**Rodless air cylinder, 32 mm bore, 1000 mm stroke**

**Who needs it**
- Packaging plants that run their own lines and pay for their own repairs. They push cartons, shift doors and drive separately guided slides between two end positions, where a rod would need twice the floor space.

**What it must do**
- Stroke 1000 mm, up to 2 m/s.
- Nominal thrust 483 N at 6 bar and 643 N at 8 bar, both ways; air at 2 to 8 bar, filtered to 40 µm.
- Carry 480 N square to the carriage top. Moments, each alone: roll 2, pitch 40, yaw 5 N m.
- Stop softly and adjustably at both ends: 49 kg at 0.4 m/s, 8 kg at 1 m/s, 2 kg at 2 m/s.
- Work at -10 to 60 °C in cardboard dust.

**What it must fit**
- Foot brackets 1250 mm apart. Each uses four M5 threads in the end face: rows 40 mm apart, upper pair 40 and lower pair 36 mm apart.
- G1/8 ports to ISO 1179-1. Both hoses must be able to connect at one end.
- The plants' magnetic switches, 5 x 4.6 mm, adjustable along the stroke.
- Carriage: four M5 in the top, spaced 30 and 100 mm on the centre line; an 8 mm cross hole 66 mm above the base, with a 5.2 mm hole 25 mm to each side.

**Limits**
- Section at most 60 mm wide and 80 mm high, carriage included.
- At most 6 kg, so that one fitter can change it overhead.
- Worn seals and guides replaceable on the plant's bench with hand tools.

**Business**
- 5,000 a year in this bore, all strokes together.
- Works cost below €150.
- We machine, press, mould, weld, assemble and test in house. Regular suppliers cover castings, forgings, profiles, strip, rubber, sintered parts, heat treatment, plating and standard parts.

# The design

**What the loads ask for**

The 32 mm bore has 804 mm², so 8 bar gives 643 N. The driver's hole lies 39 mm above the bore's axis, where that thrust makes 25 N m of pitch, inside the 40 allowed. In each of the three arrival cases the load brings about 4 J. The brackets leave 1250 - 1000 = 250 mm for everything that isn't stroke, or 125 mm from the carriage's middle to each end face.

**Getting the force out of the tube**

A closed tube with a magnetically coupled carriage wouldn't leak. But the carriage surrounds the tube, which can then be held only at its ends. An aluminium tube of 36 mm outside diameter has 31,000 mm⁴, and 480 N at mid-span bends it by nearly 8 mm. A round tube also takes no roll.

I choose a slotted barrel. A web on the piston reaches through the slot and carries the carriage, and the barrel can be supported anywhere from below. One band seals the slot from inside and another keeps dust out. Both part round the web, between the two piston seals, so the open length of slot never sees pressure.

A rolling guide on the barrel would add accuracy, but the loads don't need it and the cost target argues against it. The piston bears in the bore instead.

**Sharing out 125 mm**

Each end takes 31 mm for the cap, 6 for its spigot, 2 for the cushion tube's flange, 3 for the bumper and 83 for half the piston. The web is 64 mm long. The sealing band is back on its seat 70.5 mm from the middle, and the piston seal starts at 75.

**A band that bridges the slot**

A lipped polyurethane profile would need its own die. Hard stainless 301 strip comes off a coil and serves the cost target. It is 11 x 0.4 mm and lies on a flat in the top of the bore, lapping the 6 mm gap by 2.5 mm a side. Between the rounded lips it spans 6.8 mm, or 7.1 once 8 bar has spread the slot. It then sees 0.75 x 0.8 x (7.1/0.4)² = 189 MPa, and 496 at the cushions' highest peak of 21 bar, provided that the nearby cap keeps the slot from spreading further. A 0.3 mm band would see about 880 there, near its fatigue limit. Bending round its 85 mm radii adds about 450 MPa at the web.

The seals and their seats have a flat 1.2 mm deep under the band. It leaves the piston seal's free lip 0.6 mm proud of the band's underside and 0.2 mm proud at its feathered edges.

Aluminium shrinks more than this steel in the cold, so the band is clamped with 160 N of pull; about 20 N remains at -10 °C. At 60 °C it pulls about 345 N.

The cover band is 13 x 0.15 mm of the same steel. Magnet strips hold both bands to the barrel.

**The barrel**

The profile is 53 x 54 mm in 6063-T6. With solid corners it would weigh about 5.2 kg and take the whole unit to about 6 kg, so the corners are hollow. Pressure tries to open the slot. Beside the bore the wall is 5.3 mm thick and carries about 230 N·mm per millimetre of length, or 49 MPa at 8 bar. The moment more than doubles under the bore, where the floor is 11 mm deep. At a cushion's 21 bar the wall's sum gives 129 MPa; the cap's support and the fatigue life there have to be worked out before release.

Honing a slotted bore would cost too much. The bore and band seat are extruded to size, with a thin bridge over the slot that keeps the section round until it is milled out. The same die gives the switch grooves, mounting grooves, screw channels and a 5 mm air duct. A new stroke changes only the barrel, bands and magnet strips.

**Carriage and bearings**

The top block, web and piston body are one 6063 extrusion, milled and anodised. A bolted joint would have to pass the pitch moment through a 5 mm web.

Two acetal shoes on the piston body carry the payload in the greased bore: 480 N on 2,320 mm² is 0.2 MPa. Under 40 N m of pitch their narrow upper edges see nearly 2 MPa. Strips on the web run on the slot's flanks. Roll of 2 N m puts 84 N on one strip, or about 0.4 MPa. Their 0.2 mm of play a side, with 0.15 mm at the shoes, lets the carriage rock by up to 0.85 degrees each way, which suits slides with their own guides.

Acetal wedges at the web's ends guide both bands. The taut sealing band pushes each up with 160 x sin 12.5° = 35 N, and with 75 N at 60 °C. A spur on the web takes this, so the wedge's snap peg holds no lasting load. Two sprung shoes lay the cover band down, and a polyurethane scraper surrounds the carriage's foot.

**Stopping 4 J**

A 3 mm bumper alone would need 4 J / 0.003 m = 1,300 N on average, besides the thrust. An air cushion 20 mm long needs 200 N. A tube on the cap enters a floating lip seal in the piston, and the trapped air leaves past an adjustable needle. With the 6 bar thrust still pushing, the mean pressure is (200 + 483) / 746 mm², about 9 bar. I estimate peaks of 16 to 18 bar, and up to 21 on an 8 bar supply. That brakes with 2.1 x 746 - 643 = 924 N, or 42 N m at the carriage top, 45 mm up: over the 40 allowed. The cushion must be longer, or its peak shown to be lower.

**Both hoses at one end**

The right cap's side port feeds its own chamber. Its lower end port feeds the left chamber through the barrel's duct. At 2 m/s the air in that duct would run at 2 x 804 / 19.6 = 82 m/s, which limits speed to an estimated 1.5 m/s. For full speed the user moves a plug and puts a hose at each end.

One die-cast A380 cap serves both ends, turned round; 10,000 a year share one die. A pressed ball closes the unwanted passage in the right cap. The cap screws carry the bracket threads in their heads, so the brackets need no holes of their own in the cap.

**Switches, moulded parts and bought parts**

Two stock magnet rods, 6 x 10 mm, sit in the piston under the shoes and work switches in the side grooves. The switch cables lie in the same grooves; there is no other wiring. Acetal and polyurethane parts are moulded; the bearings and piston seals are parted away from their running faces. O-rings, plugs, pins, magnets and small screws are standard.

**Assembly and repair**

The carriage unit is built on the bench, threaded onto both bands and eased into the barrel. The caps follow, then the band clamps. The sealing band's ends must be free of grease: the clamps hold an estimated 500 N dry but only 200 N greased, less than the band's pull at 60 °C.

For repair, a foot comes off, the cover band is unclamped at that cap and the sealing band at both, and a 5 mm key releases the cap. The sealing band ends flush with its clamp, with no tail left to pull taut again, so each repair takes a new one. Each piston end, with its seals and welded nose, is one spare part held by a spring pin. The piston shoes cover that pin and must be pried off first. Welding saves screws but means that a worn cushion seal takes the piston end with it.

**Check against the brief**

- Stroke and brackets: met, 1000 and 1250 mm, with the specified M5 pattern.
- Thrust: nominal 483 and 643 N met by the bore. The band's flat takes 1% and friction an estimated 10 to 15%.
- Air: starting at 2 bar, and wear with 40 µm filtering, to be tested.
- Speed: 2 m/s to be tested with a hose at each end; missed with both hoses at one end, about 1.5 m/s. Before release the duct and the cap passages in line with it need 1.5 times the area, which by the same estimate gives 1.5 x 1.5 = 2.25 m/s. The barrel's floor and the caps then have to be worked out again, and 2 m/s tested this way too.
- Payload and moments: 0.2 MPa under payload and 0.4 under roll don't show the life; wear has to be worked out, and tested with pitch and yaw at speed. Pitch misses at the cushions' estimated peak, with 42 N m of 40, until the cushion is longer or its peak shown to be lower.
- Soft stops: to be tested. At 21 bar the sealing band reaches 0.75 x 2.1 x (7.1/0.4)² = 496 MPa. That is why it is 0.4 mm thick and not 0.3, which would reach about 880 MPa. In its bends at the web it sees more: 450 MPa of bending, which reverses at every pass, and 345 N / 3.7 mm² = 93 MPa of pull at 60 °C, together about 540 MPa. This is the weakest spot: a band that cracks, there or over the slot, could burst out through the slot. Its life is to be tested; if it falls short, the bends need larger radii. The clamps' estimated 500 N dry exceeds its pull of 345 N at 60 °C.
- Temperature: sealing band's pull worked out for both limits, the cover band's still to be; seals to be tested.
- Dust and slot leakage: to be tested.
- Ports, switch grooves and carriage holes: met (G1/8, 5.1 x 5 mm grooves, M5 at 30 and 100 mm, cross holes at 27 + 39 = 66 mm), provided that the foot bracket leaves the lower end port open. Switching to be tested.
- Section: met, 54 x 72 mm of 60 x 80.
- Mass: met by estimate, 5.1 to 5.4 kg of 6; to be weighed.
- Bench repair: to be tested. It needs only hand tools and a pull gauge, but every opening takes a new sealing band. The plants have to be asked about that; if they refuse, the band needs a tail beyond its clamp.
- Cost: not costed; parts and labour have to be added up against the €150 before release. The as-extruded bore, stock strip, single cap casting, moulded bearings and lack of a rolling guide serve it.
- Volume: the dies and moulds suit 5,000 a year.

The change needed for full speed from one end isn't in the model yet: it still has the 5 mm duct and the cap passages without the added area.

design.py (build123d, millimetres) builds the pieces and their assembly, and ends with product, the parts list, where each made piece names the folder of its shop programs. Part 1 of 2:

FILE: design.py
"""Rodless pneumatic cylinder: 32 mm bore, 1000 mm stroke, cushioned at both ends, magnetic piston."""

import functools
from math import asin, copysign, cos, degrees, radians, sin, sqrt, tan

from build123d import *


# Pieces are drawn with x along the barrel and the bore's axis at y = z = 0.
BORE, STROKE, LENGTH = 32, 1000, 1250
AXIS_HEIGHT = 27
CARRIAGE_X = -411  # where the carriage stands, from the middle of the barrel
SIDES = (1, -1)
MOULD_DRAFT, MOULD_R, SHUT_OFF = 0.6, 0.6, 4  # the last is the lean where steel shuts on steel

# Threads: major diameter, pitch, tap drill
M3, M4, M5, M5_FINE = (3, 0.5, 2.5), (4, 0.7, 3.3), (5, 0.8, 4.2), (5, 0.5, 4.5)
G18 = (9.728, 0.907, 8.8)  # ISO 228 G1/8
DRILL_POINT = 118

# Barrel
CAP_L = 31
BARREL_HALF = LENGTH / 2 - CAP_L
BARREL_W, BARREL_TOP, BARREL_R = 53, 27, 4
# Bore and band seat are extruded to size, H11. The seat is a flat in the bore's top; two lips narrow the slot above it
SLOT_W, BORE_LEAD, BORE_FLAT = 7, 0.8, 15
SEAT_GAP, SEAT_LIP_TOP, SEAT_LIP_R = 6, 16.3, 0.4
STRIP_Y, STRIP_TOP_W, STRIP_FOOT_W, STRIP_H, STRIP_GRIP, STRIP_SUNK = 5.6, 1.6, 2.2, 2.5, 0.05, 0.2  # magnet strips
FLANK_STRIP_Z = 17.7  # a second pair lies in the slot's flanks and holds the sealing band up when vented
TOP_GROOVE_Y, TOP_GROOVE_W, TOP_GROOVE_DEPTH = 13, 3, 2.5
SUPPORT_GROOVE = [(0, 19), (1.8, 20.6), (1.8, 22.6), (0, 22.6)]  # depth and height: takes the claw of a mid-span support
SWITCH_Z = 10.75
SWITCH_SLOT = (5.1, 1.4, 6.5, 5)  # mouth, lip, room, depth: T-slot size 8, for switches 5 x 4.6
NUT_SLOT = (5.2, 1.8, 10, 5.2)  # for slot nuts of size 5
WINDOW_L, WINDOW_W, WINDOW_DEPTH, WINDOW_FROM_END = 12, 7, 4, 7  # switches go in here
UPPER_SCREW, LOWER_SCREW, BARREL_THREAD = (20, 20), (18, -20), 18  # y and z of the cap screws
DUCT_D, DUCT_Z = 5, -21.5
BORE_WALL_R, BORE_WALL_DROP = 21.5, 3  # the wall thickens away from the slot, which 8 bar then spreads by 0.3
CHAMBERS = [((8, 19), (0, 22.6)), ((7, 15), (-25, -17))]  # hollow corners, from and to in y and z
CHANNEL_BOSS_R, CHANNEL_TURNS = 4.4, (0, 25)

# Bands: each leaves its seat by two arcs and a straight to pass the web
WEB_HALF = 32
# The sealing band is hard stainless strip whose edges are ground to a feather, so that the seals pass onto it without a step. It laps the
# seat by 2.5 a side and slides there as the slot spreads. Its full thickness bridges the gap, and bears the cushions' peak pressure.
SEAL_BAND_W, SEAL_BAND_T, SEAL_BAND_IN_CAP = 11, 0.4, 27.5
FEATHER_W, FEATHER_TIP = 1.9, 0.03
SEAL_BAND_UNDERSIDE = BORE_FLAT - SEAL_BAND_T
SEAL_BAND_RUN = dict(level=SEAL_BAND_UNDERSIDE, rise=-4.4, radius=85, angle=12.5)
FLAT_DROP, FLAT_BLEND = 1.2, 3  # seals, their seats and their flanges have a flat this deep under the band
COVER_BAND_W, COVER_BAND_T, COVER_BAND_IN_CAP, COVER_BAND_HOLE = 13, 0.15, 19, 4.5
COVER_BAND_RUN = dict(level=BARREL_TOP, rise=4.9, radius=45, angle=15)

# End cap; x runs outward from the barrel's end
CAP_W, CAP_TOP, CAP_TOP_R, CAP_EDGE = 54, 35, 4, 2.5
CAP_CORNERS = [(0, 6), (11, 6.5), (21, 8), (CAP_L, 12)]  # x and radius: the lower corners round off toward the end face
BROW_R, BROW_END, BROW_CUTTER, BROW_LIFT = 2, 27, 8, 0.05  # the joint face's edge is rounded where the cap stands above the barrel
CAP_DRAFT, CORE_DRAFT, CORE_R, CAST_STOCK, CAP_FLOOR, CORE_PINS_MEET = 1, 2, 0.6, 0.4, 3, 10
SPIGOT_D, SPIGOT_L, SPIGOT_SEAT_D, SPIGOT_SEAT_L, SPIGOT_LEAD = 31.9, 6, 28.8, 2.7, 0.3
PILOT_DROP = SPIGOT_D / 2 - SEAL_BAND_UNDERSIDE + 0.1
DISH_R, DISH_TOP, DISH_DEPTH, PORT_BOSS_R, RIB_W = 20.5, 11, 2.5, 7.7, 3
# Cored into the joint face to keep the walls even, as y, z, diameter and depth
WELLS = [(-21, 10, 7, 14), (-21.5, -9.5, 6.5, 7.5), (-14.2, -13.6, 4.8, 8.5), (-9.5, -21.2, 6.5, 17),  # round needle and side port
         (22.2, 11, 5.5, 15), (22.2, -11, 5.5, 15), (9.5, -22.2, 5.5, 15)]  # round the deep pocket
SCREW_WELL = (6.6, 3.5, 16.5)  # width, rise, depth: narrower than the upper screws' heads, which bear on solid metal
KIDNEY_R, KIDNEY_W, KIDNEY_ANGLES, KIDNEY_END = 10.5, 5, ((35, 60), (-35, -80)), 11  # cored into the spigot's face
SCREW_SEAT_X, UPPER_POCKET_R, LOWER_POCKET_R, SCREW_HOLE = 19.5, 5, 4.8, 5.5
UPPER_WINDOW, LOWER_WINDOW = (0, 6.5, 10), (-45, 5.5, 8)  # the screws' pockets open to the side and to the corner: angle, width, length
CABLE_NOTCH, SIDE_NOTCH = (SWITCH_Z - 0.5, 4, 3, 10), (0.5, 8, 4, 8)  # height of the middle, width, depth, length
ANCHOR_W, ANCHOR_Z, ANCHOR_WALL, ANCHOR_PAD_W = 26, (14, 30), 3.5, 13  # room for the band clamps
COVER_Z, COVER_SEAT_DEPTH = (12.8, 31.6), 3
TUNNEL_W, TUNNEL_R = 20, 3  # milled seats of both bands
RAIL_Y, RAIL_T, RAIL_END = 9.3, 3.4, 19  # the outer clamp slides in on two rails, between the walls and up to two stops
MOUTH_W, MOUTH_Z = 14, (15.6, 29.5)
CATCH_X, CATCH_W, CATCH_Y, CATCH_Z, CATCH_CUTTER, CATCH_RUN = 20, 2.5, 13.4, 21.7, 10, 4  # grooves for the cover's barbs
PORT_THREAD, PORT_DRILL, PORT_FACE_D, PORT_FACE_Y, PORT_SUNK = 9.5, 13, 16, -26.3, 0.3  # G1/8 ports to ISO 1179-1, all spot-faced
SIDE_PORT_X, SIDE_PORT_Z, DUCT_PORT_Z, DUCT_PORT_DRILL = 15, -10.5, -18, 20
CENTRE_FACE_X, DUCT_FACE_X = CAP_L - DISH_DEPTH - PORT_SUNK, CAP_L - PORT_SUNK
LINK_D, LINK_ANGLE, LINK_PIVOT_Y, LINK_L = 4.97, 18, -21.7, 22.5  # two slanted holes from the side port, reamed to grip a ball
DUCT_SEAL_D, DUCT_SEAL_DEPTH, DUCT_HOLE, DUCT_HOLE_L = 8.2, 1.2, 4.5, 15
STUB_D, STUB_SEAT, STUB_SEAL_D, STUB_SEAL_L = 10, 8, 12.4, 2.8
STUB_LEAD_L, NEEDLE_LEAD_L, LEAD_ANGLE = 1, 0.9, 20  # lead-ins for the O-rings of tube and needle, to ISO 3601-2
THROTTLE_Y, THROTTLE_D, NIPPLE_D, NIPPLE_L, NIPPLE_SEAT = -10.5, 2.7, 4, 2.5, 3
NEEDLE_X, NEEDLE_BORE, NEEDLE_BORE_END, NEEDLE_TAP_END, NEEDLE_DRILL_END, NEEDLE_SEAT_END = 7.5, 8, -18.3, -12.6, -9, -4  # depths
CLIP_Y, CLIP_GROOVE_D, CLIP_GROOVE_W = -25.9, 8.4, 0.9  # outer wall of the groove for the DIN 472 circlip that keeps the needle in
VENT_AT, VENT_D, VENT_DEPTH, VENT_HOLE, FILTER_D, FILTER_T = (9, 11), 6, 4, 3.3, 6.5, 2  # relieves the room between the bands
OUTER_CLAMP_X, INNER_CLAMP_X, ROOF_HOLES = 13, 23.5, 9.5
OUTER_CLAMP_L, OUTER_CLAMP_W, OUTER_CLAMP_T, OUTER_CLAMP_R = 11, 23.8, 3, 1.5
INNER_CLAMP_L, INNER_CLAMP_W, INNER_CLAMP_T, INNER_CLAMP_R = 8, SEAL_BAND_W, 3, 1.5  # presses the sealing band onto the tunnel's floor
DOG_D, DOG_L, DOG_HOLE, SET_SCREW_L = 2.5, 2.25, 2.6, 18
SUNK_HEAD_D, SUNK_HEAD_H, M3_HOLE = 6.72, 1.86, 3.4  # ISO 10642 M3
SUNK_TOP = CAP_TOP - 0.4
COVER_H = COVER_Z[1] - COVER_Z[0] - 1.2  # leaves room for the gate's vestige
COVER_T, COVER_RIB, ARM_T, ARM_W, ARM_Y, BARB = 1.6, (1.6, 1.3), 1.2, 6, 12.55, 0.7  # arms and barbs
PRY_W, PRY_NOTCH, PRY_REACH, PRY_GAP = 5, 1.4, 3, 0.8  # a screwdriver goes into the notch and behind the plate
ARM_CATCH, ARM_L = CAP_L - COVER_SEAT_DEPTH - CATCH_X - CATCH_W + 0.1, CAP_L - COVER_SEAT_DEPTH - CATCH_X - 0.2

# Cap screw: its head carries the M5 thread for a foot mounting
SCREW_L, SCREW_THREAD, SCREW_HEAD_D, SCREW_HEAD_L = 35, 22, 8.5, 11.3
SCREW_SOCKET, SCREW_SOCKET_DEPTH, SCREW_TAP_DEPTH, SCREW_DRILL_DEPTH = 5.1, 3, 8.2, 9.5

CUSHION_L, TUBE_D, TUBE_BORE, TUBE_FLANGE_D, TUBE_FLANGE_T = 20, 8, 5.4, 30.6, 2
TUBE_SCREW_L, TUBE_SCREW_THREAD, TUBE_SCREW_DRILL = 6, 5, 6
BUMPER_D, BUMPER_T, BUMPER_GROOVE = 26, 3, (3, 1.2)
STUD_D, STUD_HEAD_D, STUD_HEAD_L, STUD_ANGLE = 3, 3.9, 1.8, 57
NEEDLE_TOP_Y, NEEDLE_HEAD_D, NEEDLE_HEAD_L, NEEDLE_EDGE, NEEDLE_SLOT = -23.6, 7.9, 4.2, 0.3, (0.8, 1.2)
NEEDLE_GROOVE, NEEDLE_RELIEF = (1.8, 1.5, 6.4), (1.5, 4.2)  # from the top, width, root; width, root
NEEDLE_THREAD_END, NEEDLE_STEM_D, NEEDLE_TIP_D, NEEDLE_TIP_L, NEEDLE_L = 10, 3, 1.5, 3, 17

# Carriage: top block, web and piston body in one profile
CARRIAGE_L, CARRIAGE_W, CARRIAGE_TOP, CARRIAGE_R, END_T = 135, 19, 45, 1, 2.5
BODY_HALF = CARRIAGE_L / 2 - END_T
TOE_L, TOE_R, TOE_TIP, TOE_ROOT = 6, 6, 30.4, 35.8  # each end runs out in a toe that carries the scraper over the band: length, corners, heights
TOE_CORE = (11, 2.2, 3.6, 30.8)  # cored from the back: width, height, depth and middle
END_PILOT_L, END_KEY_H, END_PLAY = 0.9, 1.6, 0.15  # a pilot in the shoe's eye and a key under the band way's roof locate each end
CARRIAGE_BOTTOM, GROOVE_Z, GROOVE_DEPTH, LEDGE_BACK = 27.8, (28.6, 29.6), 1.5, 0.85  # the scraper's groove
BAND_WAY_W, BAND_WAY_Z = 13.6, (31.2, 34.2)  # the wedges carry the cover band 0.7 above this floor
WEB_T, BODY_R, BODY_TOP, BODY_BOTTOM = 5, 15.3, 14.4, -12.5
CHANNEL_W, CHANNEL_SIDE, CHANNEL_TOP_W, CHANNEL_TOP = 14.4, (4.5, 7.6), 12.2, 11.2  # the wedges hold the sealing band 0.6 under this roof
CHANNEL_GAP, TONGUE_SEAT = 8, 14.1
# Two long shoes carry the payload in the greased bore, 480 N on 2300 mm2 or 0.2 MPa
BEARING_D, BEARING_SEAT_D, BEARING_TOP, BEARING_HALF, BEARING_LEAD = 31.7, 28.4, 10.5, BODY_HALF - 0.3, 1
BEARING_EDGE = sqrt((BEARING_SEAT_D / 2) ** 2 - BODY_BOTTOM**2)
BEARING_PEG_X, PRESS_PEG_L, PRESS_PEG_GRIP = 20, 3.4, 0.1
CROSS_Z, CROSS_D, CROSS_SMALL_D, CROSS_PITCH = 39, 8, 5.2, 50
TOP_HOLES_X, TOP_THREAD, TOP_DRILL = (-50, -15, 15, 50), 6.5, 8
END_SCREW_Y, END_SCREW_Z, END_THREAD, END_DRILL = 5.4, 39.5, 7, 8.5
SHOE_X, SHOE_POCKET_D, SHOE_POCKET_TOP = 60.5, 6, 42.5
SHOE_EYE_D, SHOE_EYE_Z, SHOE_EYE_DEPTH = 4, 38.5, 8.5  # drilled across the pocket, for the barbs of the band shoe
PEG_D, PEG_L, PEG_Z, PEG_HOLE, LATCH_Z = 3, 6, 27, 8, 19
LATCH_CATCH, LATCH_L, LATCH_BARB, LATCH_W, LATCH_SLIT = 6.9, 9.3, 0.35, 1.8, 1  # the lower peg catches in an eye of the web
EYE_W, EYE_RUN = 3, PEG_D + 2 * LATCH_BARB  # its straight side meets the barbs square
EYE_X = WEB_HALF - LATCH_CATCH + 0.2 - EYE_W / 2
# A spur on each end of the web reaches into the wedge and takes the taut sealing band's push, so that the latch bears no lasting load
SPUR_L, SPUR_Z, SPUR_PLAY, SPUR_LEAD = 12, (21, 25), (0.05, 0.2), 0.3  # play under and over it
PIN_X, PIN_D, PIN_L = 46, 4, 24
MAGNET_D, MAGNET_L, MAGNET_POCKET, MAGNET_SEAT_Y = 6, 10, (12, 6.2, 1.5), 8.1  # rods that lie along the barrel; length, width and corners of the pocket
# A slide strip in each flank of the web runs on the slot's flank and takes roll and side load, 2 N m at 0.35 MPa
SLIDE_L, SLIDE_H, SLIDE_Z, SLIDE_SEAT_Y, SLIDE_PLAY, SLIDE_LEAD, SLIDE_PEG_X = 42, 6.2, 23.7, 1.8, 0.2, 0.3, 10
SEAT_PLAY, SLIDE_END_ROOM = 0.1, 0.7  # beside strips and shoes, and at a strip's ends for its gate's vestige
SCRAPER_FLARE, SCRAPER_LIP, SCRAPER_PRESS = 1.3, (0.8, 0.75), 0.3  # the lip's flare, its root and tip, and how far the barrel bends it up
SHOE_L, SHOE_R, SHOE_H, SHOE_STEM_D, SHOE_STEM_TOP, SHOE_FLOOR = 8, 12, 2.6, 5.8, 39, 2
SHOE_CATCH_Z, SHOE_BARB, SHOE_BARB_W, SHOE_SLIT = 37.2, 0.4, 2, 1.2  # off the barrel the shoe drops 0.4 and hangs on its barbs
SHOE_FLARE = 3  # the spring's seat widens by this angle, so that the barbs can close round the spring
SPRING_D, SPRING_WIRE, SPRING_COILS, SPRING_FREE = 3, 0.4, 12, 18
WEDGE_W, WEDGE_L, WEDGE_NOSE_R, WEDGE_HEEL_R, BAND_PLAY = 3.6, 24, 2.5, 1, 0.03
WEDGE_HEAD_W, WEDGE_HEAD_L, WEDGE_HEAD_LIFT = 11.8, 14, 1.4

# Piston end and its seals, from the carriage's middle
PISTON_HALF = (LENGTH - STROKE) / 2 - CAP_L - SPIGOT_L - TUBE_FLANGE_T - BUMPER_T
NOSE_D, NOSE_T, NOSE_BORE, NOSE_SLEEVE = 28.4, 2.5, 9.4, 2.8
NECK_D, NECK_L, FLANGE_D, FLANGE_T = 24, 5.5, 30.6, 2.5
NECK_END = PISTON_HALF - NOSE_T
FLANGE_FRONT = NECK_END - NECK_L
FLANGE_BACK = FLANGE_FRONT - FLANGE_T
RING_D, RING_SEAT_D, RING_GAP, RING_PLAY, PISTON_WALL = 31.7, 28, 14.6, 0.1, 2.2
RING_L, RING_LEAD = FLANGE_BACK - BODY_HALF - RING_PLAY, 0.6
CUSHION_SEAL_D, CUSHION_SEAL_L, CUSHION_FLOAT, CUSHION_FLUTE = 17, 3.6, 0.7, (3.5, 1)
WELD_SHEAR = 0.2  # the nose's sleeve is this much larger than its pocket, and melts in under the ultrasonic horn
CUSHION_SEAL_X = NECK_END - NOSE_SLEEVE - CUSHION_SEAL_L - CUSHION_FLOAT
TONGUE_D, TONGUE_END, SOCKET_END = 14, 40, 53.5
RAMP_W, RAMP_FOOT, RAMP_PLAY, RAMP_LAG = 3, 5.2, 0.15, 1  # a rib leads the sealing band up to the seal, which presses it home
TUBE_TIP = 1.2
TUBE_L = BUMPER_T + PISTON_HALF - (CUSHION_SEAL_X + CUSHION_SEAL_L) + CUSHION_L + TUBE_TIP
# Seals as radius and distance from the heel, drawn free: the lips stand about 0.3 into what they seal
SEAL_WEB = 2
PISTON_SEAL = [(12.1, 0), (15.7, 0), (16.4, 4.6), (15.5, 5), (14.6, SEAL_WEB), (13.4, SEAL_WEB), (12.6, 5), (11.7, 4.6)]
CUSHION_SEAL = [(4.7, 0.3), (5.9, 0.3), (6.2, 0), (7.65, 0), (8.25, MOULD_R),  # the rim's chamfer clears the pocket's round corner: the heel lies flat
                (8.2, CUSHION_SEAL_L), (6.5, CUSHION_SEAL_L), (6.3, 1.7), (5.6, 1.7), (4.5, 3.5), (3.75, 3.1)]

SPIGOT_O_RING = (28.5, 2)
PLUG_L, PLUG_SOCKET, PLUG_SOCKET_DEPTH = 8, 5, 4  # DIN 906 R1/8
BALL_D, BALL_ALONG = 5, 13
CLIP_T, CLIP_LUG, CLIP_B, CLIP_HOLE, CLIP_GAP = 0.8, 2.4, 1.1, 1, 2.4  # DIN 472 8 x 0.8


def narrowing(length, angle=MOULD_DRAFT):
    return length * tan(radians(angle))


def inward(x):
    """A sketch plane at x that faces -x; its own x is the product's -y."""
    return Plane((x, 0, 0), x_dir=(0, -1, 0), z_dir=(-1, 0, 0))


def both_sides(half):
    return [*half, *((-y, z) for y, z in reversed(half))]


def side_view(outline, axis=Axis.X):
    """A section through the axis, from its outline of (place along the axis, radius); a third number rounds that corner."""
    corners = [(along, r) if axis == Axis.X else (r, along) for along, r, *_ in outline]
    with BuildSketch(Plane.XZ) as section:
        Polygon(*corners, align=None)
        for corner, point in zip(corners, outline):
            if len(point) > 2:
                fillet(section.vertices().sort_by_distance(corner)[0], point[2])
    return section.sketch


def turned(outline, axis=Axis.X):
    """A ring or disc with that section."""
    section = side_view(outline, axis)
    with BuildPart() as ring:
        revolve(section, axis=axis)
    return ring.part


def flat_room(outline, drop=FLAT_DROP):
    """What a round outline loses for its flat under the sealing band."""
    section = side_view([*((x, r - drop, *corner) for x, r, *corner in outline), (outline[-1][0], BORE), (outline[0][0], BORE)])
    with BuildPart() as room:
        extrude(section, amount=BORE / 2, both=True)
    return room.part


def flatted(radius, drop=FLAT_DROP, blend=FLAT_BLEND):
    """A circle with a flat on top, as the bore has."""
    with BuildSketch() as outline:
        Circle(radius)
        with Locations((0, radius - drop)):
            Rectangle(BORE, BORE, align=(Align.CENTER, Align.MIN), mode=Mode.SUBTRACT)
        fillet(outline.vertices().group_by(Axis.Y)[-1], blend)
    return outline.sketch


def round_the_neck(outline):
    """A section of (place along the axis, radius), carried round the piston's neck and over its flat."""
    path, section = Plane.YZ * flatted(NECK_D / 2, blend=FLAT_BLEND / 2).wire(), Rot(180, 0, 0) * side_view(outline)
    with BuildPart() as ring:
        sweep(section, path)
    return ring.part


def drilled(mouth, way, d, depth, point=True):
    """The room that a drill leaves from mouth along way, depth at the full diameter."""
    tip = d / 2 / tan(radians(DRILL_POINT / 2)) if point else 0
    return Plane(mouth, z_dir=way) * turned([(0, 0), (0, d / 2), (depth, d / 2), (depth + tip, 0)], Axis.Z)


def tapped(mouth, way, thread, depth, drill_depth):
    return [drilled(mouth, way, thread[2], drill_depth), drilled(mouth, way, thread[0], depth, point=False)]


def cored(sketch, depth, draft=CORE_DRAFT, radius=CORE_R):
    """The room that a drafted core leaves, with its floor rounded."""
    with BuildPart() as room:
        for face in sketch.faces():
            extrude(face, amount=depth, taper=draft)
        if radius:
            pull = Axis((0, 0, 0), sketch.faces()[0].normal_at())
            floors = room.faces().filter_by(pull).sort_by(pull)
            fillet([edge for floor in floors[-len(sketch.faces()):] for edge in floor.edges()], radius)
    return room.part


def band_line(end, level, rise, radius, angle, lift=0):
    """A band's underside from the web's middle out to x = end; with lift, a line that much above it."""
    up, out = copysign(1, rise), copysign(1, end)
    straight = (abs(rise) - 2 * radius * (1 - cos(radians(angle)))) / sin(radians(angle))
    with BuildLine() as line:
        flat = Line((0, level + rise + lift), (out * WEB_HALF, level + rise + lift))
        leave = JernArc(flat @ 1, (out, 0), radius + up * lift, -up * out * angle)
        slope = Line(leave @ 1, leave @ 1 + (leave % 1) * straight)
        land = JernArc(slope @ 1, slope % 1, radius - up * lift, up * out * angle)
        Line(land @ 1, (end, level + lift))
    return line.line


def under_band(run, lift):
    """All that lies under a line along a band, seen from the side."""
    line = band_line(PISTON_HALF, **run, lift=lift)
    with BuildSketch() as side:
        with BuildLine():
            add(line)
            Polyline((0, run["level"] + run["rise"] + lift), (0, 0), (PISTON_HALF, 0), (PISTON_HALF, run["level"] + lift))
        make_face()
    return side.sketch


def band_ends(in_cap):
    return [side * (BARREL_HALF + in_cap) - CARRIAGE_X for side in SIDES]


def screw_corners():
    return [(side * y, z) for side in SIDES for y, z in (UPPER_SCREW, LOWER_SCREW)]


# ---------------------------------------------------------------- barrel and bands


def strip_outline(grip=0.0, top=0.0):
    """A dovetail with a tapered foot: the rubber strip is rolled in from above."""
    return both_sides([(STRIP_TOP_W / 2 - 0.1, -STRIP_H), (STRIP_FOOT_W / 2 + grip, 0.8 - STRIP_H), (STRIP_TOP_W / 2 + grip, -0.6), (STRIP_TOP_W / 2 + grip, top)])


def round_corners(sketch, places, radius):
    """Rounds the corners at those places, and their twins on the other side."""
    fillet([sketch.vertices().sort_by_distance((side * y, z))[0] for y, z in places for side in SIDES], radius)


def bore_section():
    """The bore, the sealing band's seat and the slot."""
    lip = [(SEAT_GAP / 2, BORE_FLAT), (SEAT_GAP / 2, SEAT_LIP_TOP)]
    with BuildSketch() as bore:
        Circle(BORE / 2)
        with Locations((0, BORE_FLAT)):
            Rectangle(BORE, BORE, align=(Align.CENTER, Align.MIN), mode=Mode.SUBTRACT)
        Polygon(*both_sides([*lip, (SLOT_W / 2, SEAT_LIP_TOP + SEAT_LIP_R), (SLOT_W / 2, BARREL_TOP + 1)]), align=None)
        round_corners(bore, lip, SEAT_LIP_R)
    return bore.sketch


def barrel_section():
    """The profile: bore, grooves, duct, screw channels and hollow corners."""
    wall, bore = BARREL_W / 2, bore_section()
    with BuildSketch() as chambers:
        for (y0, y1), (z0, z1) in CHAMBERS:
            with Locations((y0, z0)):
                Rectangle(y1 - y0, z1 - z0, align=Align.MIN)
        with Locations((0, -BORE_WALL_DROP)):
            Circle(BORE_WALL_R, mode=Mode.SUBTRACT)
        with Locations(screw_corners()):
            Circle(CHANNEL_BOSS_R, mode=Mode.SUBTRACT)
        offset(amount=-0.9)
        offset(amount=0.9)
        for place, turn in zip((UPPER_SCREW, LOWER_SCREW), CHANNEL_TURNS):  # each screw channel opens into its chamber
            with Locations(Location(place, turn)):
                Rectangle(CHANNEL_BOSS_R + 1, M5[2] / 2, align=(Align.MAX, Align.CENTER))
                Circle(M5[2] / 2)
    with BuildSketch() as grooves:
        for z, (mouth, lip, room, depth) in ((0, NUT_SLOT), (SWITCH_Z, SWITCH_SLOT), (-SWITCH_Z, SWITCH_SLOT)):
            with Locations((wall, z)):
                Rectangle(2 * depth, mouth)
            with Locations((wall - (lip + depth) / 2, z)):
                RectangleRounded(depth - lip, room, 0.5)
        for z in SIDES:
            Polygon(*[(wall - depth, z * high) for depth, high in SUPPORT_GROOVE][::-z], align=None)
        with Locations((TOP_GROOVE_Y, BARREL_TOP)):
            RectangleRounded(TOP_GROOVE_W, 2 * TOP_GROOVE_DEPTH, 0.6)
        with Locations((STRIP_Y, BARREL_TOP), Location((SLOT_W / 2, FLANK_STRIP_Z), 90)):
            Polygon(*strip_outline(), align=None)
        add(chambers.sketch)
        mirror(about=Plane.YZ)
    with BuildSketch() as section:
        RectangleRounded(BARREL_W, 2 * BARREL_TOP, BARREL_R)
        add(bore, mode=Mode.SUBTRACT)
        with Locations((0, DUCT_Z)):
            Circle(DUCT_D / 2, mode=Mode.SUBTRACT)
        add(grooves.sketch, mode=Mode.SUBTRACT)
    return section.sketch


def make_barrel():
    section = Plane.YZ * barrel_section()
    with BuildPart() as barrel:
        extrude(section, amount=BARREL_HALF, both=True)
        for end in SIDES:
            with Locations(Plane((end * BARREL_HALF, 0, 0), x_dir=(0, end, 0), z_dir=(end, 0, 0))):
                CounterSinkHole(BORE_FLAT - 1, BORE / 2 + BORE_LEAD, BORE / 4, 90)  # leads the seals in
                with Locations(screw_corners()):
                    Hole(M5[0] / 2, BARREL_THREAD)
        with BuildSketch(Plane.XZ.offset(BARREL_W / 2)):
            with Locations([(WINDOW_FROM_END - BARREL_HALF, z * SWITCH_Z) for z in SIDES]):
                SlotOverall(WINDOW_L, WINDOW_W)
        extrude(amount=-WINDOW_DEPTH, mode=Mode.SUBTRACT)
    return barrel.part


def make_magnet_strip():
    with BuildPart() as strip:
        with BuildSketch(Plane.YZ):
            Polygon(*strip_outline(STRIP_GRIP, -STRIP_SUNK), align=None)
        extrude(amount=BARREL_HALF - 0.5, both=True)
    return strip.part


def sealing_band_section():
    """Flat on top, where it lies on the seat; the feathers are ground from below."""
    edge = SEAL_BAND_W / 2
    with BuildSketch() as section:
        Polygon(*both_sides([(edge - FEATHER_W, SEAL_BAND_UNDERSIDE), (edge, BORE_FLAT - FEATHER_TIP), (edge, BORE_FLAT)]), align=None)
    return section.sketch


def make_sealing_band():
    """As it lies in the cylinder: bowed elastically under the web, wherever the piston stands."""
    section = Plane.YZ * Pos(0, SEAL_BAND_RUN["rise"]) * sealing_band_section()
    paths = [Plane.XZ * band_line(end, **SEAL_BAND_RUN) for end in band_ends(SEAL_BAND_IN_CAP)]
    with BuildPart() as band:
        for path in paths:
            sweep(section, Wire(path.edges()))
    return band.part


def make_cover_band():
    """As it lies in the cylinder: bowed elastically over the web."""
    paths = [Plane.XZ * band_line(end, **COVER_BAND_RUN) for end in band_ends(COVER_BAND_IN_CAP)]
    with BuildPart() as band:
        with BuildSketch(Plane.YZ, mode=Mode.PRIVATE) as section:
            with Locations((0, BARREL_TOP + COVER_BAND_RUN["rise"] + COVER_BAND_T / 2)):
                Rectangle(COVER_BAND_W, COVER_BAND_T)
        for path in paths:
            sweep(section.sketch, Wire(path.edges()))
        with BuildSketch(Plane.XY.offset(BARREL_TOP)):
            with Locations([(x, 0) for x in band_ends(OUTER_CLAMP_X)]):  # wider than the screws, so that the band can be drawn straight
                Circle(COVER_BAND_HOLE / 2)
        extrude(amount=COVER_BAND_T, mode=Mode.SUBTRACT)
    return band.part


# ---------------------------------------------------------------- end cap and its fittings


def dish_outline(radius, top):
    """The round recess in the cap's end face, less the boss of the duct port."""
    with BuildSketch() as dish:
        Circle(radius)
        with Locations((0, top)):
            Rectangle(CAP_W, CAP_W, align=(Align.CENTER, Align.MIN), mode=Mode.SUBTRACT)
        with Locations((0, DUCT_PORT_Z)):
            Circle(PORT_BOSS_R + DISH_R - radius, mode=Mode.SUBTRACT)
    return dish.sketch


def side_pocket(side, above=-DISH_R, inset=0.4):
    """A pocket beside the cap's central boss; side 1 is that of the port and the needle."""
    outline = dish_outline(DISH_R - inset, DISH_TOP - inset)
    with BuildSketch() as pocket:
        add(outline)
        with Locations((side * (RIB_W / 2 + inset), above)):
            Rectangle(CAP_W, CAP_W, align=(Align.MIN if side > 0 else Align.MAX, Align.MIN), mode=Mode.INTERSECT)
        Circle(PORT_BOSS_R + inset - 0.4, mode=Mode.SUBTRACT)
        offset(amount=-1.9)
        offset(amount=1.9)
    return pocket.sketch


def kidney_outline():
    arcs = [CenterArc((0, 0), KIDNEY_R, 180 - start, start - end, mode=Mode.PRIVATE) for start, end in KIDNEY_ANGLES]
    with BuildSketch() as kidneys:
        for arc in arcs:
            SlotArc(arc, KIDNEY_W)
    return kidneys.sketch


def screw_wells():
    width, rise, _ = SCREW_WELL
    with BuildSketch() as wells:
        with Locations([(side * UPPER_SCREW[0], UPPER_SCREW[1] + rise / 2) for side in SIDES]):
            SlotCenterToCenter(rise, width, rotation=90)
    return wells.sketch


def side_pins():
    """The cores of the side port and of the needle's bore, which leave stock for the drills."""
    port, bore, thread_hole = (d / 2 - CAST_STOCK / 2 for d in (G18[2], NEEDLE_BORE, M5_FINE[2]))
    port_end, step, end = (CAP_W / 2 + y for y in (PORT_FACE_Y + PORT_DRILL, NEEDLE_BORE_END - CAST_STOCK, NEEDLE_DRILL_END - 2))
    outlines = {(SIDE_PORT_X, SIDE_PORT_Z): [(0, port), (port_end, port - 0.6), (port_end + 1.7, 1), (port_end + 1.7, 0)],
                (NEEDLE_X, 0): [(0, bore - 0.1), (step, bore - 0.5), (step, thread_hole), (end, thread_hole - 0.5), (end, 0)]}
    return [Plane((x, -CAP_W / 2, z), z_dir=(0, 1, 0)) * turned([(0, 0), *outline], Axis.Z) for (x, z), outline in outlines.items()]


def cap_body():
    """The cap's skin: drafted from the joint face, its lower corners growing rounder, and rounded all round the end face."""
    with BuildPart() as body:
        for x, radius in CAP_CORNERS:
            inset = narrowing(x + CAST_STOCK, CAP_DRAFT) if x else 0
            with BuildSketch(Plane.YZ.offset(x or -CAST_STOCK)) as outline:
                with Locations((0, inset - AXIS_HEIGHT)):
                    Rectangle(CAP_W - 2 * inset, AXIS_HEIGHT + CAP_TOP - 2 * inset, align=(Align.CENTER, Align.MIN))
                fillet(outline.vertices().group_by(Axis.Y)[0], radius)
                fillet(outline.vertices().group_by(Axis.Y)[-1], CAP_TOP_R)
        loft()
        fillet(body.faces().sort_by(Axis.X)[-1].edges(), CAP_EDGE)
    return body.part


def notch(place, turn, width, run, length):
    """A groove with round floor and end, cored from the end face; its section is a slot from place on outward, turned by that angle."""
    with BuildSketch(inward(CAP_L)) as section:
        with Locations(Location(place, turn)):
            with Locations((run / 2, 0)):
                SlotCenterToCenter(run, width)
    return cored(section.sketch, length, radius=0.4 * width)


@functools.cache
def cap_casting():
    """The cap as it leaves the die, with stock on the joint face, the spigot and the bands' seats."""
    face, dish_floor = inward(CAP_L), CAP_L - DISH_DEPTH
    with BuildSketch(face) as dish:
        add(dish_outline(DISH_R, DISH_TOP))
        fillet(dish.vertices(), 1.5)
    with BuildSketch(face) as upper_pockets:
        with Locations([(side * UPPER_SCREW[0], UPPER_SCREW[1] + 0.75) for side in SIDES]):
            SlotCenterToCenter(1.5, 2 * UPPER_POCKET_R, rotation=90)
    with BuildSketch(face) as lower_pockets:
        with Locations([(side * LOWER_SCREW[0], LOWER_SCREW[1]) for side in SIDES]):
            Circle(LOWER_POCKET_R)
    with BuildSketch(face) as cover_seat:
        with Locations((0, sum(COVER_Z) / 2)):
            RectangleRounded(ANCHOR_W + 0.6, COVER_Z[1] - COVER_Z[0], 1.5)
    with BuildSketch(face) as anchor_room:
        with Locations((0, sum(ANCHOR_Z) / 2)):
            Rectangle(ANCHOR_W, ANCHOR_Z[1] - ANCHOR_Z[0])
        with Locations((0, SEAL_BAND_UNDERSIDE + CAST_STOCK / 2)):
            Rectangle(ANCHOR_PAD_W, CAP_L, align=(Align.CENTER, Align.MAX), mode=Mode.SUBTRACT)
        with Locations((0, BARREL_TOP + COVER_BAND_T - CAST_STOCK / 2)):
            Rectangle(ANCHOR_PAD_W, CAP_L, align=(Align.CENTER, Align.MIN), mode=Mode.SUBTRACT)
        fillet(anchor_room.vertices().filter_by(lambda v: abs(v.X) > ANCHOR_W / 2 - 0.1), 2)
    with BuildSketch(Plane.YZ.offset(-CAST_STOCK)) as mouth:
        with Locations((0, sum(MOUTH_Z) / 2)):
            RectangleRounded(MOUTH_W, MOUTH_Z[1] - MOUTH_Z[0], 1)
    port_boss = Plane((SIDE_PORT_X, PORT_FACE_Y, SIDE_PORT_Z), z_dir=(0, 1, 0)) * turned(
        [(0, 0), (0, PORT_BOSS_R), (PORT_DRILL, PORT_BOSS_R - 0.5), (PORT_DRILL + 3, LINK_D / 2 + 0.5), (PORT_DRILL + 3, 0)], Axis.Z)
    kidneys, wells = Plane.YZ.offset(-SPIGOT_L - CAST_STOCK) * kidney_outline(), Plane.YZ.offset(-CAST_STOCK) * screw_wells()
    step, tip = SPIGOT_SEAT_L - SPIGOT_L - CAST_STOCK, -SPIGOT_L - CAST_STOCK
    pilot, seat = SPIGOT_D / 2 + CAST_STOCK, SPIGOT_SEAT_D / 2 + CAST_STOCK
    spigot = [(-CAST_STOCK, pilot + 0.15), (step, pilot), (step, seat + 0.15), (tip, seat)]
    with BuildPart() as cap:
        add(turned([(0, 0), (0, pilot + 2), (-CAST_STOCK, pilot + 2), (*spigot[0], CORE_R), *spigot[1:], (tip, 0)]))
        add(flat_room(spigot, PILOT_DROP), mode=Mode.SUBTRACT)
        add(cap_body())

        # cored from the end face
        add(cored(dish.sketch, DISH_DEPTH, radius=0), mode=Mode.SUBTRACT)
        add(cored(inward(dish_floor) * side_pocket(-1), dish_floor - CAP_FLOOR), mode=Mode.SUBTRACT)
        port_web, needle_web = SIDE_PORT_X + LINK_D / 2 + 1.5, NEEDLE_X + NEEDLE_BORE / 2 + 2.5
        add(cored(inward(dish_floor) * side_pocket(1), dish_floor - port_web) - port_boss, mode=Mode.SUBTRACT)
        add(cored(inward(port_web) * side_pocket(1, above=0, inset=1.5), port_web - needle_web), mode=Mode.SUBTRACT)
        add(cored(upper_pockets.sketch, CAP_L - SCREW_SEAT_X, 3, radius=0), mode=Mode.SUBTRACT)
        add(cored(lower_pockets.sketch, CAP_L - SCREW_SEAT_X, radius=0), mode=Mode.SUBTRACT)
        add(cored(cover_seat.sketch, COVER_SEAT_DEPTH, radius=0), mode=Mode.SUBTRACT)
        add(cored(anchor_room.sketch, CAP_L - ANCHOR_WALL), mode=Mode.SUBTRACT)
        rail_top, foot, wide = BARREL_TOP - OUTER_CLAMP_T, ANCHOR_WALL - 1, ANCHOR_W / 2 + 1 - RAIL_Y
        for low, high, end in ((rail_top - RAIL_T, rail_top, RAIL_END), (rail_top - 1, ANCHOR_Z[1], OUTER_CLAMP_X - OUTER_CLAMP_L / 2 - 0.2)):  # rails, then stops
            with BuildSketch(Plane.YZ.offset(foot)):
                with Locations([(y * (RAIL_Y + wide / 2), (low + high) / 2) for y in SIDES]):
                    Rectangle(wide, high - low)
            extrude(amount=end - foot, taper=CORE_DRAFT)
        for side, (z, width, depth, length) in ((1, CABLE_NOTCH), (-1, CABLE_NOTCH), (-1, SIDE_NOTCH)):
            add(notch((side * (CAP_W / 2 - depth + width / 2), z), 90 - side * 90, width, width, length), mode=Mode.SUBTRACT)
        for (y, z), (angle, width, length) in ((UPPER_SCREW, UPPER_WINDOW), (LOWER_SCREW, LOWER_WINDOW)):
            add([notch((side * y, z), 90 + side * (angle - 90), width, 2 * UPPER_POCKET_R, length) for side in SIDES], mode=Mode.SUBTRACT)

        # cored from the joint face, and pins that leave stock for the drills
        add(cored(mouth.sketch, ANCHOR_WALL + CAST_STOCK, radius=0), mode=Mode.SUBTRACT)
        for y, z, d, depth in WELLS:
            with BuildSketch(Plane.YZ.offset(-CAST_STOCK), mode=Mode.PRIVATE) as well:
                with Locations((y, z)):
                    Circle(d / 2)
            add(cored(well.sketch, depth + CAST_STOCK, 3), mode=Mode.SUBTRACT)
        add(cored(kidneys, KIDNEY_END - tip), mode=Mode.SUBTRACT)
        add(cored(wells, SCREW_WELL[2] + CAST_STOCK, radius=0), mode=Mode.SUBTRACT)
        core = G18[2] / 2 - CAST_STOCK
        add(turned([(tip, 0), (tip, core + 0.2), (CORE_PINS_MEET, core - 0.4), (dish_floor, core + 0.2), (dish_floor, 0)]), mode=Mode.SUBTRACT)
        with Locations((0, 0, DUCT_PORT_Z)):
            end = CAP_L - DUCT_PORT_DRILL
            add(turned([(end, 0), (end, core - 0.45), (CAP_L, core + 0.2), (CAP_L, 0)]), mode=Mode.SUBTRACT)
        with Locations((0, 0, DUCT_Z)):
            pin = DUCT_HOLE / 2 - 0.15
            add(turned([(-CAST_STOCK, 0), (-CAST_STOCK, pin), (CORE_PINS_MEET - 1, pin - 0.45), (CORE_PINS_MEET - 1, 0)]), mode=Mode.SUBTRACT)
        for y, z in screw_corners():
            pin, meet = SCREW_HOLE / 2 - 0.15, SCREW_WELL[2] if z > 0 else CORE_PINS_MEET
            with Locations((0, y, z)):
                add(turned([(-CAST_STOCK, 0), (-CAST_STOCK, pin), (meet, pin - 0.5), (SCREW_SEAT_X, pin), (SCREW_SEAT_X, 0)]), mode=Mode.SUBTRACT)
        add(side_pins(), mode=Mode.SUBTRACT)
    return cap.part


def band_tunnel():
    """The way of both bands through the cap: the sealing band lies on its floor, the cover band under its roof."""
    with BuildSketch() as tunnel:
        with Locations((0, SEAL_BAND_UNDERSIDE)):
            RectangleRounded(TUNNEL_W, BARREL_TOP + COVER_BAND_T - SEAL_BAND_UNDERSIDE, TUNNEL_R, align=(Align.CENTER, Align.MIN))
    return tunnel.sketch


def spigot():
    """The pilot and the O-ring's seat as milled, each with its flat and lead-in."""
    with BuildPart() as plug:
        for outline, length in ((flatted(SPIGOT_D / 2, PILOT_DROP), SPIGOT_L - SPIGOT_SEAT_L), (flatted(SPIGOT_SEAT_D / 2), SPIGOT_L)):
            extrude(inward(0) * outline, amount=length)
            chamfer(plug.faces().sort_by(Axis.X)[0].edges(), SPIGOT_LEAD)
    return plug.part


def brow():
    """What the corner-rounding cutter takes off the joint face's upper edge; it stands a little high, so that it leaves no step."""
    side, pilot, tip = CAP_W / 2, BROW_CUTTER / 2 - BROW_R, BROW_R - BROW_LIFT
    with BuildLine(Plane.YZ) as edge:
        FilletPolyline((side, BROW_END), (side, CAP_TOP), (-side, CAP_TOP), (-side, BROW_END), radius=CAP_TOP_R)
    with BuildSketch() as cutter:
        with Locations((tip, 0)):
            Rectangle(BROW_R + 1, BROW_CUTTER / 2, align=(Align.MAX, Align.MIN))
        with Locations((tip, BROW_CUTTER / 2)):
            Circle(BROW_R, mode=Mode.SUBTRACT)
    sections = [Pos(0, y * (side + pilot), BROW_END) * Rot(90 + y * 90, 0, 0) * cutter.sketch for y in SIDES]
    with BuildPart() as cut:
        sweep(sections[0], Wire(edge.line.edges()))
        for y, section in zip(SIDES, sections):
            revolve(section, Axis((0, y * (side + pilot), BROW_END), (y, 0, 0)), 90)
    return cut.part


def link(way):
    """Start and direction of the drilling from the side port up to the cushion tube (1) or down to the duct (-1)."""
    return Vector(SIDE_PORT_X, LINK_PIVOT_Y, SIDE_PORT_Z), Vector(0, cos(radians(LINK_ANGLE)), way * sin(radians(LINK_ANGLE)))


def make_end_cap():
    casting, tunnel = cap_casting(), Plane.YZ * band_tunnel()
    inside, outside, across, down = (1, 0, 0), (-1, 0, 0), (0, 1, 0), (0, 0, -1)
    side = -CAP_W / 2
    with BuildPart() as cap:
        add(casting)

        # joint face, spigot with its O-ring seat, and the bands' seats
        add(turned([(0, 0), (0, CAP_W), (-CAP_L, CAP_W), (-CAP_L, 0)]) - spigot(), mode=Mode.SUBTRACT)
        add(brow(), mode=Mode.SUBTRACT)
        extrude(tunnel, amount=CAP_L, mode=Mode.SUBTRACT)
        with BuildSketch(Plane.YZ.offset(CATCH_X)):
            with Locations([(y * (CATCH_Y - CATCH_CUTTER / 2), CATCH_Z) for y in SIDES]):
                SlotCenterToCenter(CATCH_RUN, CATCH_CUTTER, rotation=90)
        extrude(amount=CATCH_W, mode=Mode.SUBTRACT)
        add([drilled((0, y, z), inside, SCREW_HOLE, SCREW_SEAT_X, point=False) for y, z in screw_corners()], mode=Mode.SUBTRACT)

        # central passage: seat and screw of the cushion tube inside, G1/8 port outside
        with Locations((-SPIGOT_L, 0, 0)):
            seat = STUB_SEAL_D / 2
            add(turned([(0, 0), (0, seat + narrowing(STUB_LEAD_L, LEAD_ANGLE)), (STUB_LEAD_L, seat), (STUB_SEAL_L, seat), (STUB_SEAL_L, 0)]), mode=Mode.SUBTRACT)
        add(drilled((-SPIGOT_L, 0, 0), inside, STUB_D, STUB_SEAT, point=False), mode=Mode.SUBTRACT)
        add(tapped((-SPIGOT_L, -THROTTLE_Y, 0), inside, M3, TUBE_SCREW_THREAD, TUBE_SCREW_DRILL), mode=Mode.SUBTRACT)
        add(drilled((CENTRE_FACE_X, 0, 0), inside, PORT_FACE_D, CAP_L, point=False), mode=Mode.SUBTRACT)
        add(tapped((CENTRE_FACE_X, 0, 0), outside, G18, PORT_THREAD, CAP_L + SPIGOT_L), mode=Mode.SUBTRACT)

        # G1/8 port of the duct, and the duct's mouth
        add(drilled((DUCT_FACE_X, 0, DUCT_PORT_Z), inside, PORT_FACE_D, CAP_L, point=False), mode=Mode.SUBTRACT)
        add(tapped((DUCT_FACE_X, 0, DUCT_PORT_Z), outside, G18, PORT_THREAD, DUCT_PORT_DRILL - PORT_SUNK), mode=Mode.SUBTRACT)
        add(drilled((0, 0, DUCT_Z), inside, DUCT_SEAL_D, DUCT_SEAL_DEPTH, point=False), mode=Mode.SUBTRACT)
        add(drilled((0, 0, DUCT_Z), inside, DUCT_HOLE, DUCT_HOLE_L), mode=Mode.SUBTRACT)

        # G1/8 side port and its two links
        add(drilled((SIDE_PORT_X, side, SIDE_PORT_Z), across, PORT_FACE_D, PORT_FACE_Y - side, point=False), mode=Mode.SUBTRACT)
        add(tapped((SIDE_PORT_X, PORT_FACE_Y, SIDE_PORT_Z), across, G18, PORT_THREAD, PORT_DRILL), mode=Mode.SUBTRACT)
        add([drilled(*link(way), LINK_D, LINK_L) for way in SIDES], mode=Mode.SUBTRACT)

        # throttle: from the chamber past the needle's seat to the central passage
        needle = (NEEDLE_X, side, 0)
        add(drilled(needle, across, NEEDLE_BORE, NEEDLE_BORE_END - side, point=False), mode=Mode.SUBTRACT)
        add(drilled((NEEDLE_X, CLIP_Y, 0), across, CLIP_GROOVE_D, CLIP_GROOVE_W, point=False), mode=Mode.SUBTRACT)
        with Locations(Plane(needle, z_dir=(0, -1, 0))):
            CounterSinkHole(NEEDLE_BORE / 2, NEEDLE_BORE / 2 + narrowing(NEEDLE_LEAD_L, LEAD_ANGLE), CLIP_Y - side, 2 * LEAD_ANGLE)
        add(tapped(needle, across, M5_FINE, NEEDLE_TAP_END - side, NEEDLE_DRILL_END - side), mode=Mode.SUBTRACT)
        add(drilled(needle, across, THROTTLE_D, NEEDLE_SEAT_END - side), mode=Mode.SUBTRACT)
        add(drilled((-SPIGOT_L, THROTTLE_Y, 0), inside, NIPPLE_D, NIPPLE_SEAT, point=False), mode=Mode.SUBTRACT)
        add(drilled((-SPIGOT_L, THROTTLE_Y, 0), inside, THROTTLE_D, SPIGOT_L + NEEDLE_X), mode=Mode.SUBTRACT)

        # top: vent, screw of the outer clamp, set screw of the inner clamp
        add(drilled((*VENT_AT, CAP_TOP), down, VENT_D, VENT_DEPTH, point=False), mode=Mode.SUBTRACT)
        add(drilled((*VENT_AT, CAP_TOP), down, VENT_HOLE, ROOF_HOLES), mode=Mode.SUBTRACT)
        with Locations((OUTER_CLAMP_X, 0, CAP_TOP)):
            CounterSinkHole(M3_HOLE / 2, SUNK_HEAD_D / 2 + CAP_TOP - SUNK_TOP, ROOF_HOLES, 90)
        with Locations((INNER_CLAMP_X, 0, CAP_TOP)):
            Hole(M4[0] / 2, ROOF_HOLES)
    return cap.part


def screw_head_outline():
    shank, head = M5[0] / 2, SCREW_HEAD_D / 2
    return [(-0.2, shank), (0, shank + 0.2), (0, head - 0.3), (0.3, head), (SCREW_HEAD_L - 0.5, head), (SCREW_HEAD_L, head - 0.5), (SCREW_HEAD_L, 0)]


def make_cap_screw():
    with BuildPart() as screw:
        add(turned([(-SCREW_L, 0), (-SCREW_L, M5[0] / 2 - 0.5), (0.5 - SCREW_L, M5[0] / 2), *screw_head_outline()], Axis.Z))
        with BuildSketch(Plane.XY.offset(SCREW_HEAD_L)):
            RegularPolygon(SCREW_SOCKET / 2, 6, major_radius=False)
        extrude(amount=-SCREW_SOCKET_DEPTH, mode=Mode.SUBTRACT)
        add(tapped((0, 0, SCREW_HEAD_L), (0, 0, -1), M5, SCREW_TAP_DEPTH, SCREW_DRILL_DEPTH), mode=Mode.SUBTRACT)
    return screw.part


def stud_places():
    """The bumper's studs snap through the tube's flange, into the spigot's cored pockets."""
    angle = radians(STUD_ANGLE)
    return [(0, KIDNEY_R * cos(angle), z * KIDNEY_R * sin(angle)) for z in SIDES]

def make_cushion_tube():
    """Flange from x = 0, against the spigot; the stub points to -x and the tube to +x."""
    stub_l, tip = STUB_SEAT - 0.5, TUBE_FLANGE_T + TUBE_L
    stub, flange, taper = STUB_D / 2 - 0.05, TUBE_FLANGE_D / 2, narrowing(TUBE_L) / 2
    bore = TUBE_BORE / 2
    with BuildPart() as tube:
        add(turned([(-stub_l, bore + narrowing(stub_l + tip)), (-stub_l, stub - 0.5), (1 - stub_l, stub - narrowing(stub_l - 1)), (0, stub, MOULD_R),
                    (0, flange), (TUBE_FLANGE_T, flange - 0.05), (TUBE_FLANGE_T, TUBE_D / 2 + taper + 0.1, MOULD_R),
                    (tip - TUBE_TIP, TUBE_D / 2 - taper + 0.1), (tip, bore + 0.8), (tip, bore)]))
        add(flat_room([(0, flange), (TUBE_FLANGE_T, flange - 0.05)]), mode=Mode.SUBTRACT)
        with Locations((0, -THROTTLE_Y, 0)):  # the throttle's nipple clocks the tube in the cap
            front, nipple = TUBE_FLANGE_T + BUMPER_T / 2, NIPPLE_D / 2 - 0.05
            add(turned([(-NIPPLE_L, 0), (-NIPPLE_L, nipple - 0.1), (0, nipple), (TUBE_FLANGE_T, nipple), (front, nipple - 0.1), (front, 0)]))
            add(turned([(-NIPPLE_L, 0), (-NIPPLE_L, 1), (front, 0.9), (front, 0)]), mode=Mode.SUBTRACT)
        with Locations(Plane((TUBE_FLANGE_T, THROTTLE_Y, 0), z_dir=(1, 0, 0))):
            CounterSinkHole(M3_HOLE / 2, SUNK_HEAD_D / 2, TUBE_FLANGE_T, 90)
        with Locations(stud_places()):
            add(turned([(0, 0), (0, STUD_D / 2), (TUBE_FLANGE_T - 0.4, STUD_D / 2 + 0.05), (TUBE_FLANGE_T, STUD_D / 2 + 0.4), (TUBE_FLANGE_T, 0)]), mode=Mode.SUBTRACT)
    return tube.part


def make_bumper():
    with BuildPart() as bumper:
        with BuildSketch(Plane.YZ):
            Circle(BUMPER_D / 2)
            Circle(TUBE_D / 2 + 1, mode=Mode.SUBTRACT)
            with Locations((NIPPLE_D / 2 - THROTTLE_Y, 0)):
                SlotCenterToCenter(NIPPLE_D, NIPPLE_D + 0.4, mode=Mode.SUBTRACT)
        extrude(amount=BUMPER_T)
        with Locations(stud_places()):
            stem, neck = STUD_D / 2 - 0.1, -TUBE_FLANGE_T - 0.1
            add(turned([(0, 0), (0, stem), (neck, stem), (neck, STUD_HEAD_D / 2), (neck - STUD_HEAD_L, stem - 0.3), (neck - STUD_HEAD_L, 0)]))
        with BuildSketch(Plane.YZ.offset(BUMPER_T)):  # grooves let the air reach the whole piston at the start
            for angle in (45, 135):
                Rectangle(2 * BUMPER_D, BUMPER_GROOVE[0], rotation=angle)
        extrude(amount=-BUMPER_GROOVE[1], mode=Mode.SUBTRACT)
    return bumper.part


def make_cushion_needle():
    """From the head's top at z = 0 down to the cone, which stands one turn off its seat."""
    head, major, stem, edge = NEEDLE_HEAD_D / 2, M5_FINE[0] / 2, NEEDLE_STEM_D / 2, NEEDLE_EDGE
    (groove, wide, root), (relief, neck) = NEEDLE_GROOVE, NEEDLE_RELIEF
    outline = [(0, 0), (0, head - edge), (edge, head), (groove, head), (groove, root / 2), (groove + wide, root / 2), (groove + wide, head),
               (NEEDLE_HEAD_L - edge, head), (NEEDLE_HEAD_L, head - edge), (NEEDLE_HEAD_L, neck / 2), (NEEDLE_HEAD_L + relief, neck / 2),
               (NEEDLE_HEAD_L + relief, major), (NEEDLE_THREAD_END - edge, major), (NEEDLE_THREAD_END, major - edge), (NEEDLE_THREAD_END, stem),
               (NEEDLE_L - NEEDLE_TIP_L, stem), (NEEDLE_L, NEEDLE_TIP_D / 2), (NEEDLE_L, 0)]
    with BuildPart() as needle:
        add(turned([(-depth, radius) for depth, radius in outline], Axis.Z))
        Box(2 * NEEDLE_HEAD_D, NEEDLE_SLOT[0], 2 * NEEDLE_SLOT[1], mode=Mode.SUBTRACT)
    return needle.part


def make_outer_clamp():
    with BuildPart() as clamp:
        with BuildSketch():
            RectangleRounded(OUTER_CLAMP_L, OUTER_CLAMP_W, OUTER_CLAMP_R)
            Circle(M3[0] / 2, mode=Mode.SUBTRACT)
        extrude(amount=OUTER_CLAMP_T)
    return clamp.part


def make_inner_clamp():
    with BuildPart() as clamp:
        with BuildSketch():
            RectangleRounded(INNER_CLAMP_L, INNER_CLAMP_W, INNER_CLAMP_R)
            Circle(DOG_HOLE / 2, mode=Mode.SUBTRACT)
        extrude(amount=INNER_CLAMP_T)
    return clamp.part


def make_anchor_cover():
    """Plate from x = 0, on its seat in the cap; two arms with barbs point to -x."""
    catch, tip, lean = -ARM_CATCH, -ARM_L, narrowing(ARM_L)
    with BuildPart() as cover:
        with BuildSketch(Plane.YZ):
            RectangleRounded(ANCHOR_W, COVER_H, 1.3)
            with Locations([(y * (ARM_Y + 1), 0) for y in SIDES]):  # windows over the barbs
                Rectangle(2, ARM_W + 1, mode=Mode.SUBTRACT)
            with Locations([(0, z * COVER_H / 2) for z in SIDES]):
                Rectangle(PRY_W, 2 * PRY_NOTCH, mode=Mode.SUBTRACT)
        extrude(amount=COVER_T)
        with Locations([(0, 0, z * COVER_H / 2) for z in SIDES]):
            Box(2 * PRY_GAP, PRY_W, 2 * PRY_REACH, mode=Mode.SUBTRACT)
        with BuildSketch(Plane.YZ.offset(COVER_T)):
            Rectangle(COVER_RIB[0], COVER_H - 2 * PRY_NOTCH - 0.4)
        extrude(amount=COVER_RIB[1], taper=3)
        with BuildSketch() as arms:
            Polygon((0, ARM_Y - ARM_T), (0, ARM_Y), (catch, ARM_Y + lean), (catch, ARM_Y + BARB), (catch - 0.5, ARM_Y + BARB),
                    (tip, ARM_Y - 0.2), (tip, ARM_Y - ARM_T + lean), align=None)
            mirror(about=Plane.XZ)
        extrude(amount=ARM_W / 2, both=True)
        with BuildSketch(Plane.XZ):
            Polygon((0, -ARM_W), (0, -ARM_W / 2), (tip, narrowing(ARM_L, SHUT_OFF) - ARM_W / 2), (tip, -ARM_W), align=None)
            mirror(about=Plane.XZ)
        extrude(amount=ANCHOR_W, both=True, mode=Mode.SUBTRACT)
    return cover.part


# ---------------------------------------------------------------- carriage and piston


def block_outline():
    with BuildSketch() as block:
        with Locations((0, GROOVE_Z[1])):
            Rectangle(CARRIAGE_W, CARRIAGE_TOP - GROOVE_Z[1], align=(Align.CENTER, Align.MIN))
        fillet(block.vertices().group_by(Axis.Y)[-1], CARRIAGE_R)
    return block.sketch


def scraper_seat():
    """The groove all round the block's foot and the ledge under it: how far each stands back, its bottom and its top."""
    return [(GROOVE_DEPTH, *GROOVE_Z), (LEDGE_BACK, CARRIAGE_BOTTOM, GROOVE_Z[0])]


def carriage_section():
    """The extrusion: top block with the cover band's way, web, and piston body with the shoes' seats and the sealing band's channel."""
    channel = [*((CHANNEL_W / 2, z) for z in CHANNEL_SIDE), (CHANNEL_TOP_W / 2, CHANNEL_TOP)]
    with BuildSketch() as body:
        Circle(BODY_R)
        with Locations((0, BEARING_TOP + SEAT_PLAY)):
            Rectangle(BORE, BORE, align=(Align.CENTER, Align.MAX), mode=Mode.SUBTRACT)
        Circle(BEARING_SEAT_D / 2)
        with Locations((0, BODY_TOP)):
            Rectangle(BORE, BORE, align=(Align.CENTER, Align.MIN), mode=Mode.SUBTRACT)
    with BuildSketch() as section:
        add(block_outline())
        for back, low, high in scraper_seat():
            with Locations((0, low)):
                Rectangle(CARRIAGE_W - 2 * back, high - low, align=(Align.CENTER, Align.MIN))
        Rectangle(WEB_T, CARRIAGE_BOTTOM, align=(Align.CENTER, Align.MIN))
        add(body.sketch)
        with Locations((0, sum(BAND_WAY_Z) / 2)):
            Rectangle(BAND_WAY_W, BAND_WAY_Z[1] - BAND_WAY_Z[0], mode=Mode.SUBTRACT)
        Polygon(*both_sides(channel), align=None, mode=Mode.SUBTRACT)
        Rectangle(CHANNEL_GAP, BODY_R, align=(Align.CENTER, Align.MAX), mode=Mode.SUBTRACT)
        Circle(TONGUE_SEAT / 2, mode=Mode.SUBTRACT)
        with Locations((0, BODY_BOTTOM)):
            Rectangle(BORE, BORE, align=(Align.CENTER, Align.MAX), mode=Mode.SUBTRACT)
        round_corners(section, [channel[0], channel[-1], (WEB_T / 2, BODY_TOP), (WEB_T / 2, CARRIAGE_BOTTOM)], 0.5)
        round_corners(section, [(BODY_R, BEARING_TOP + 3), (CHANNEL_GAP / 2, CHANNEL_SIDE[0])], 0.4)
    return section.sketch
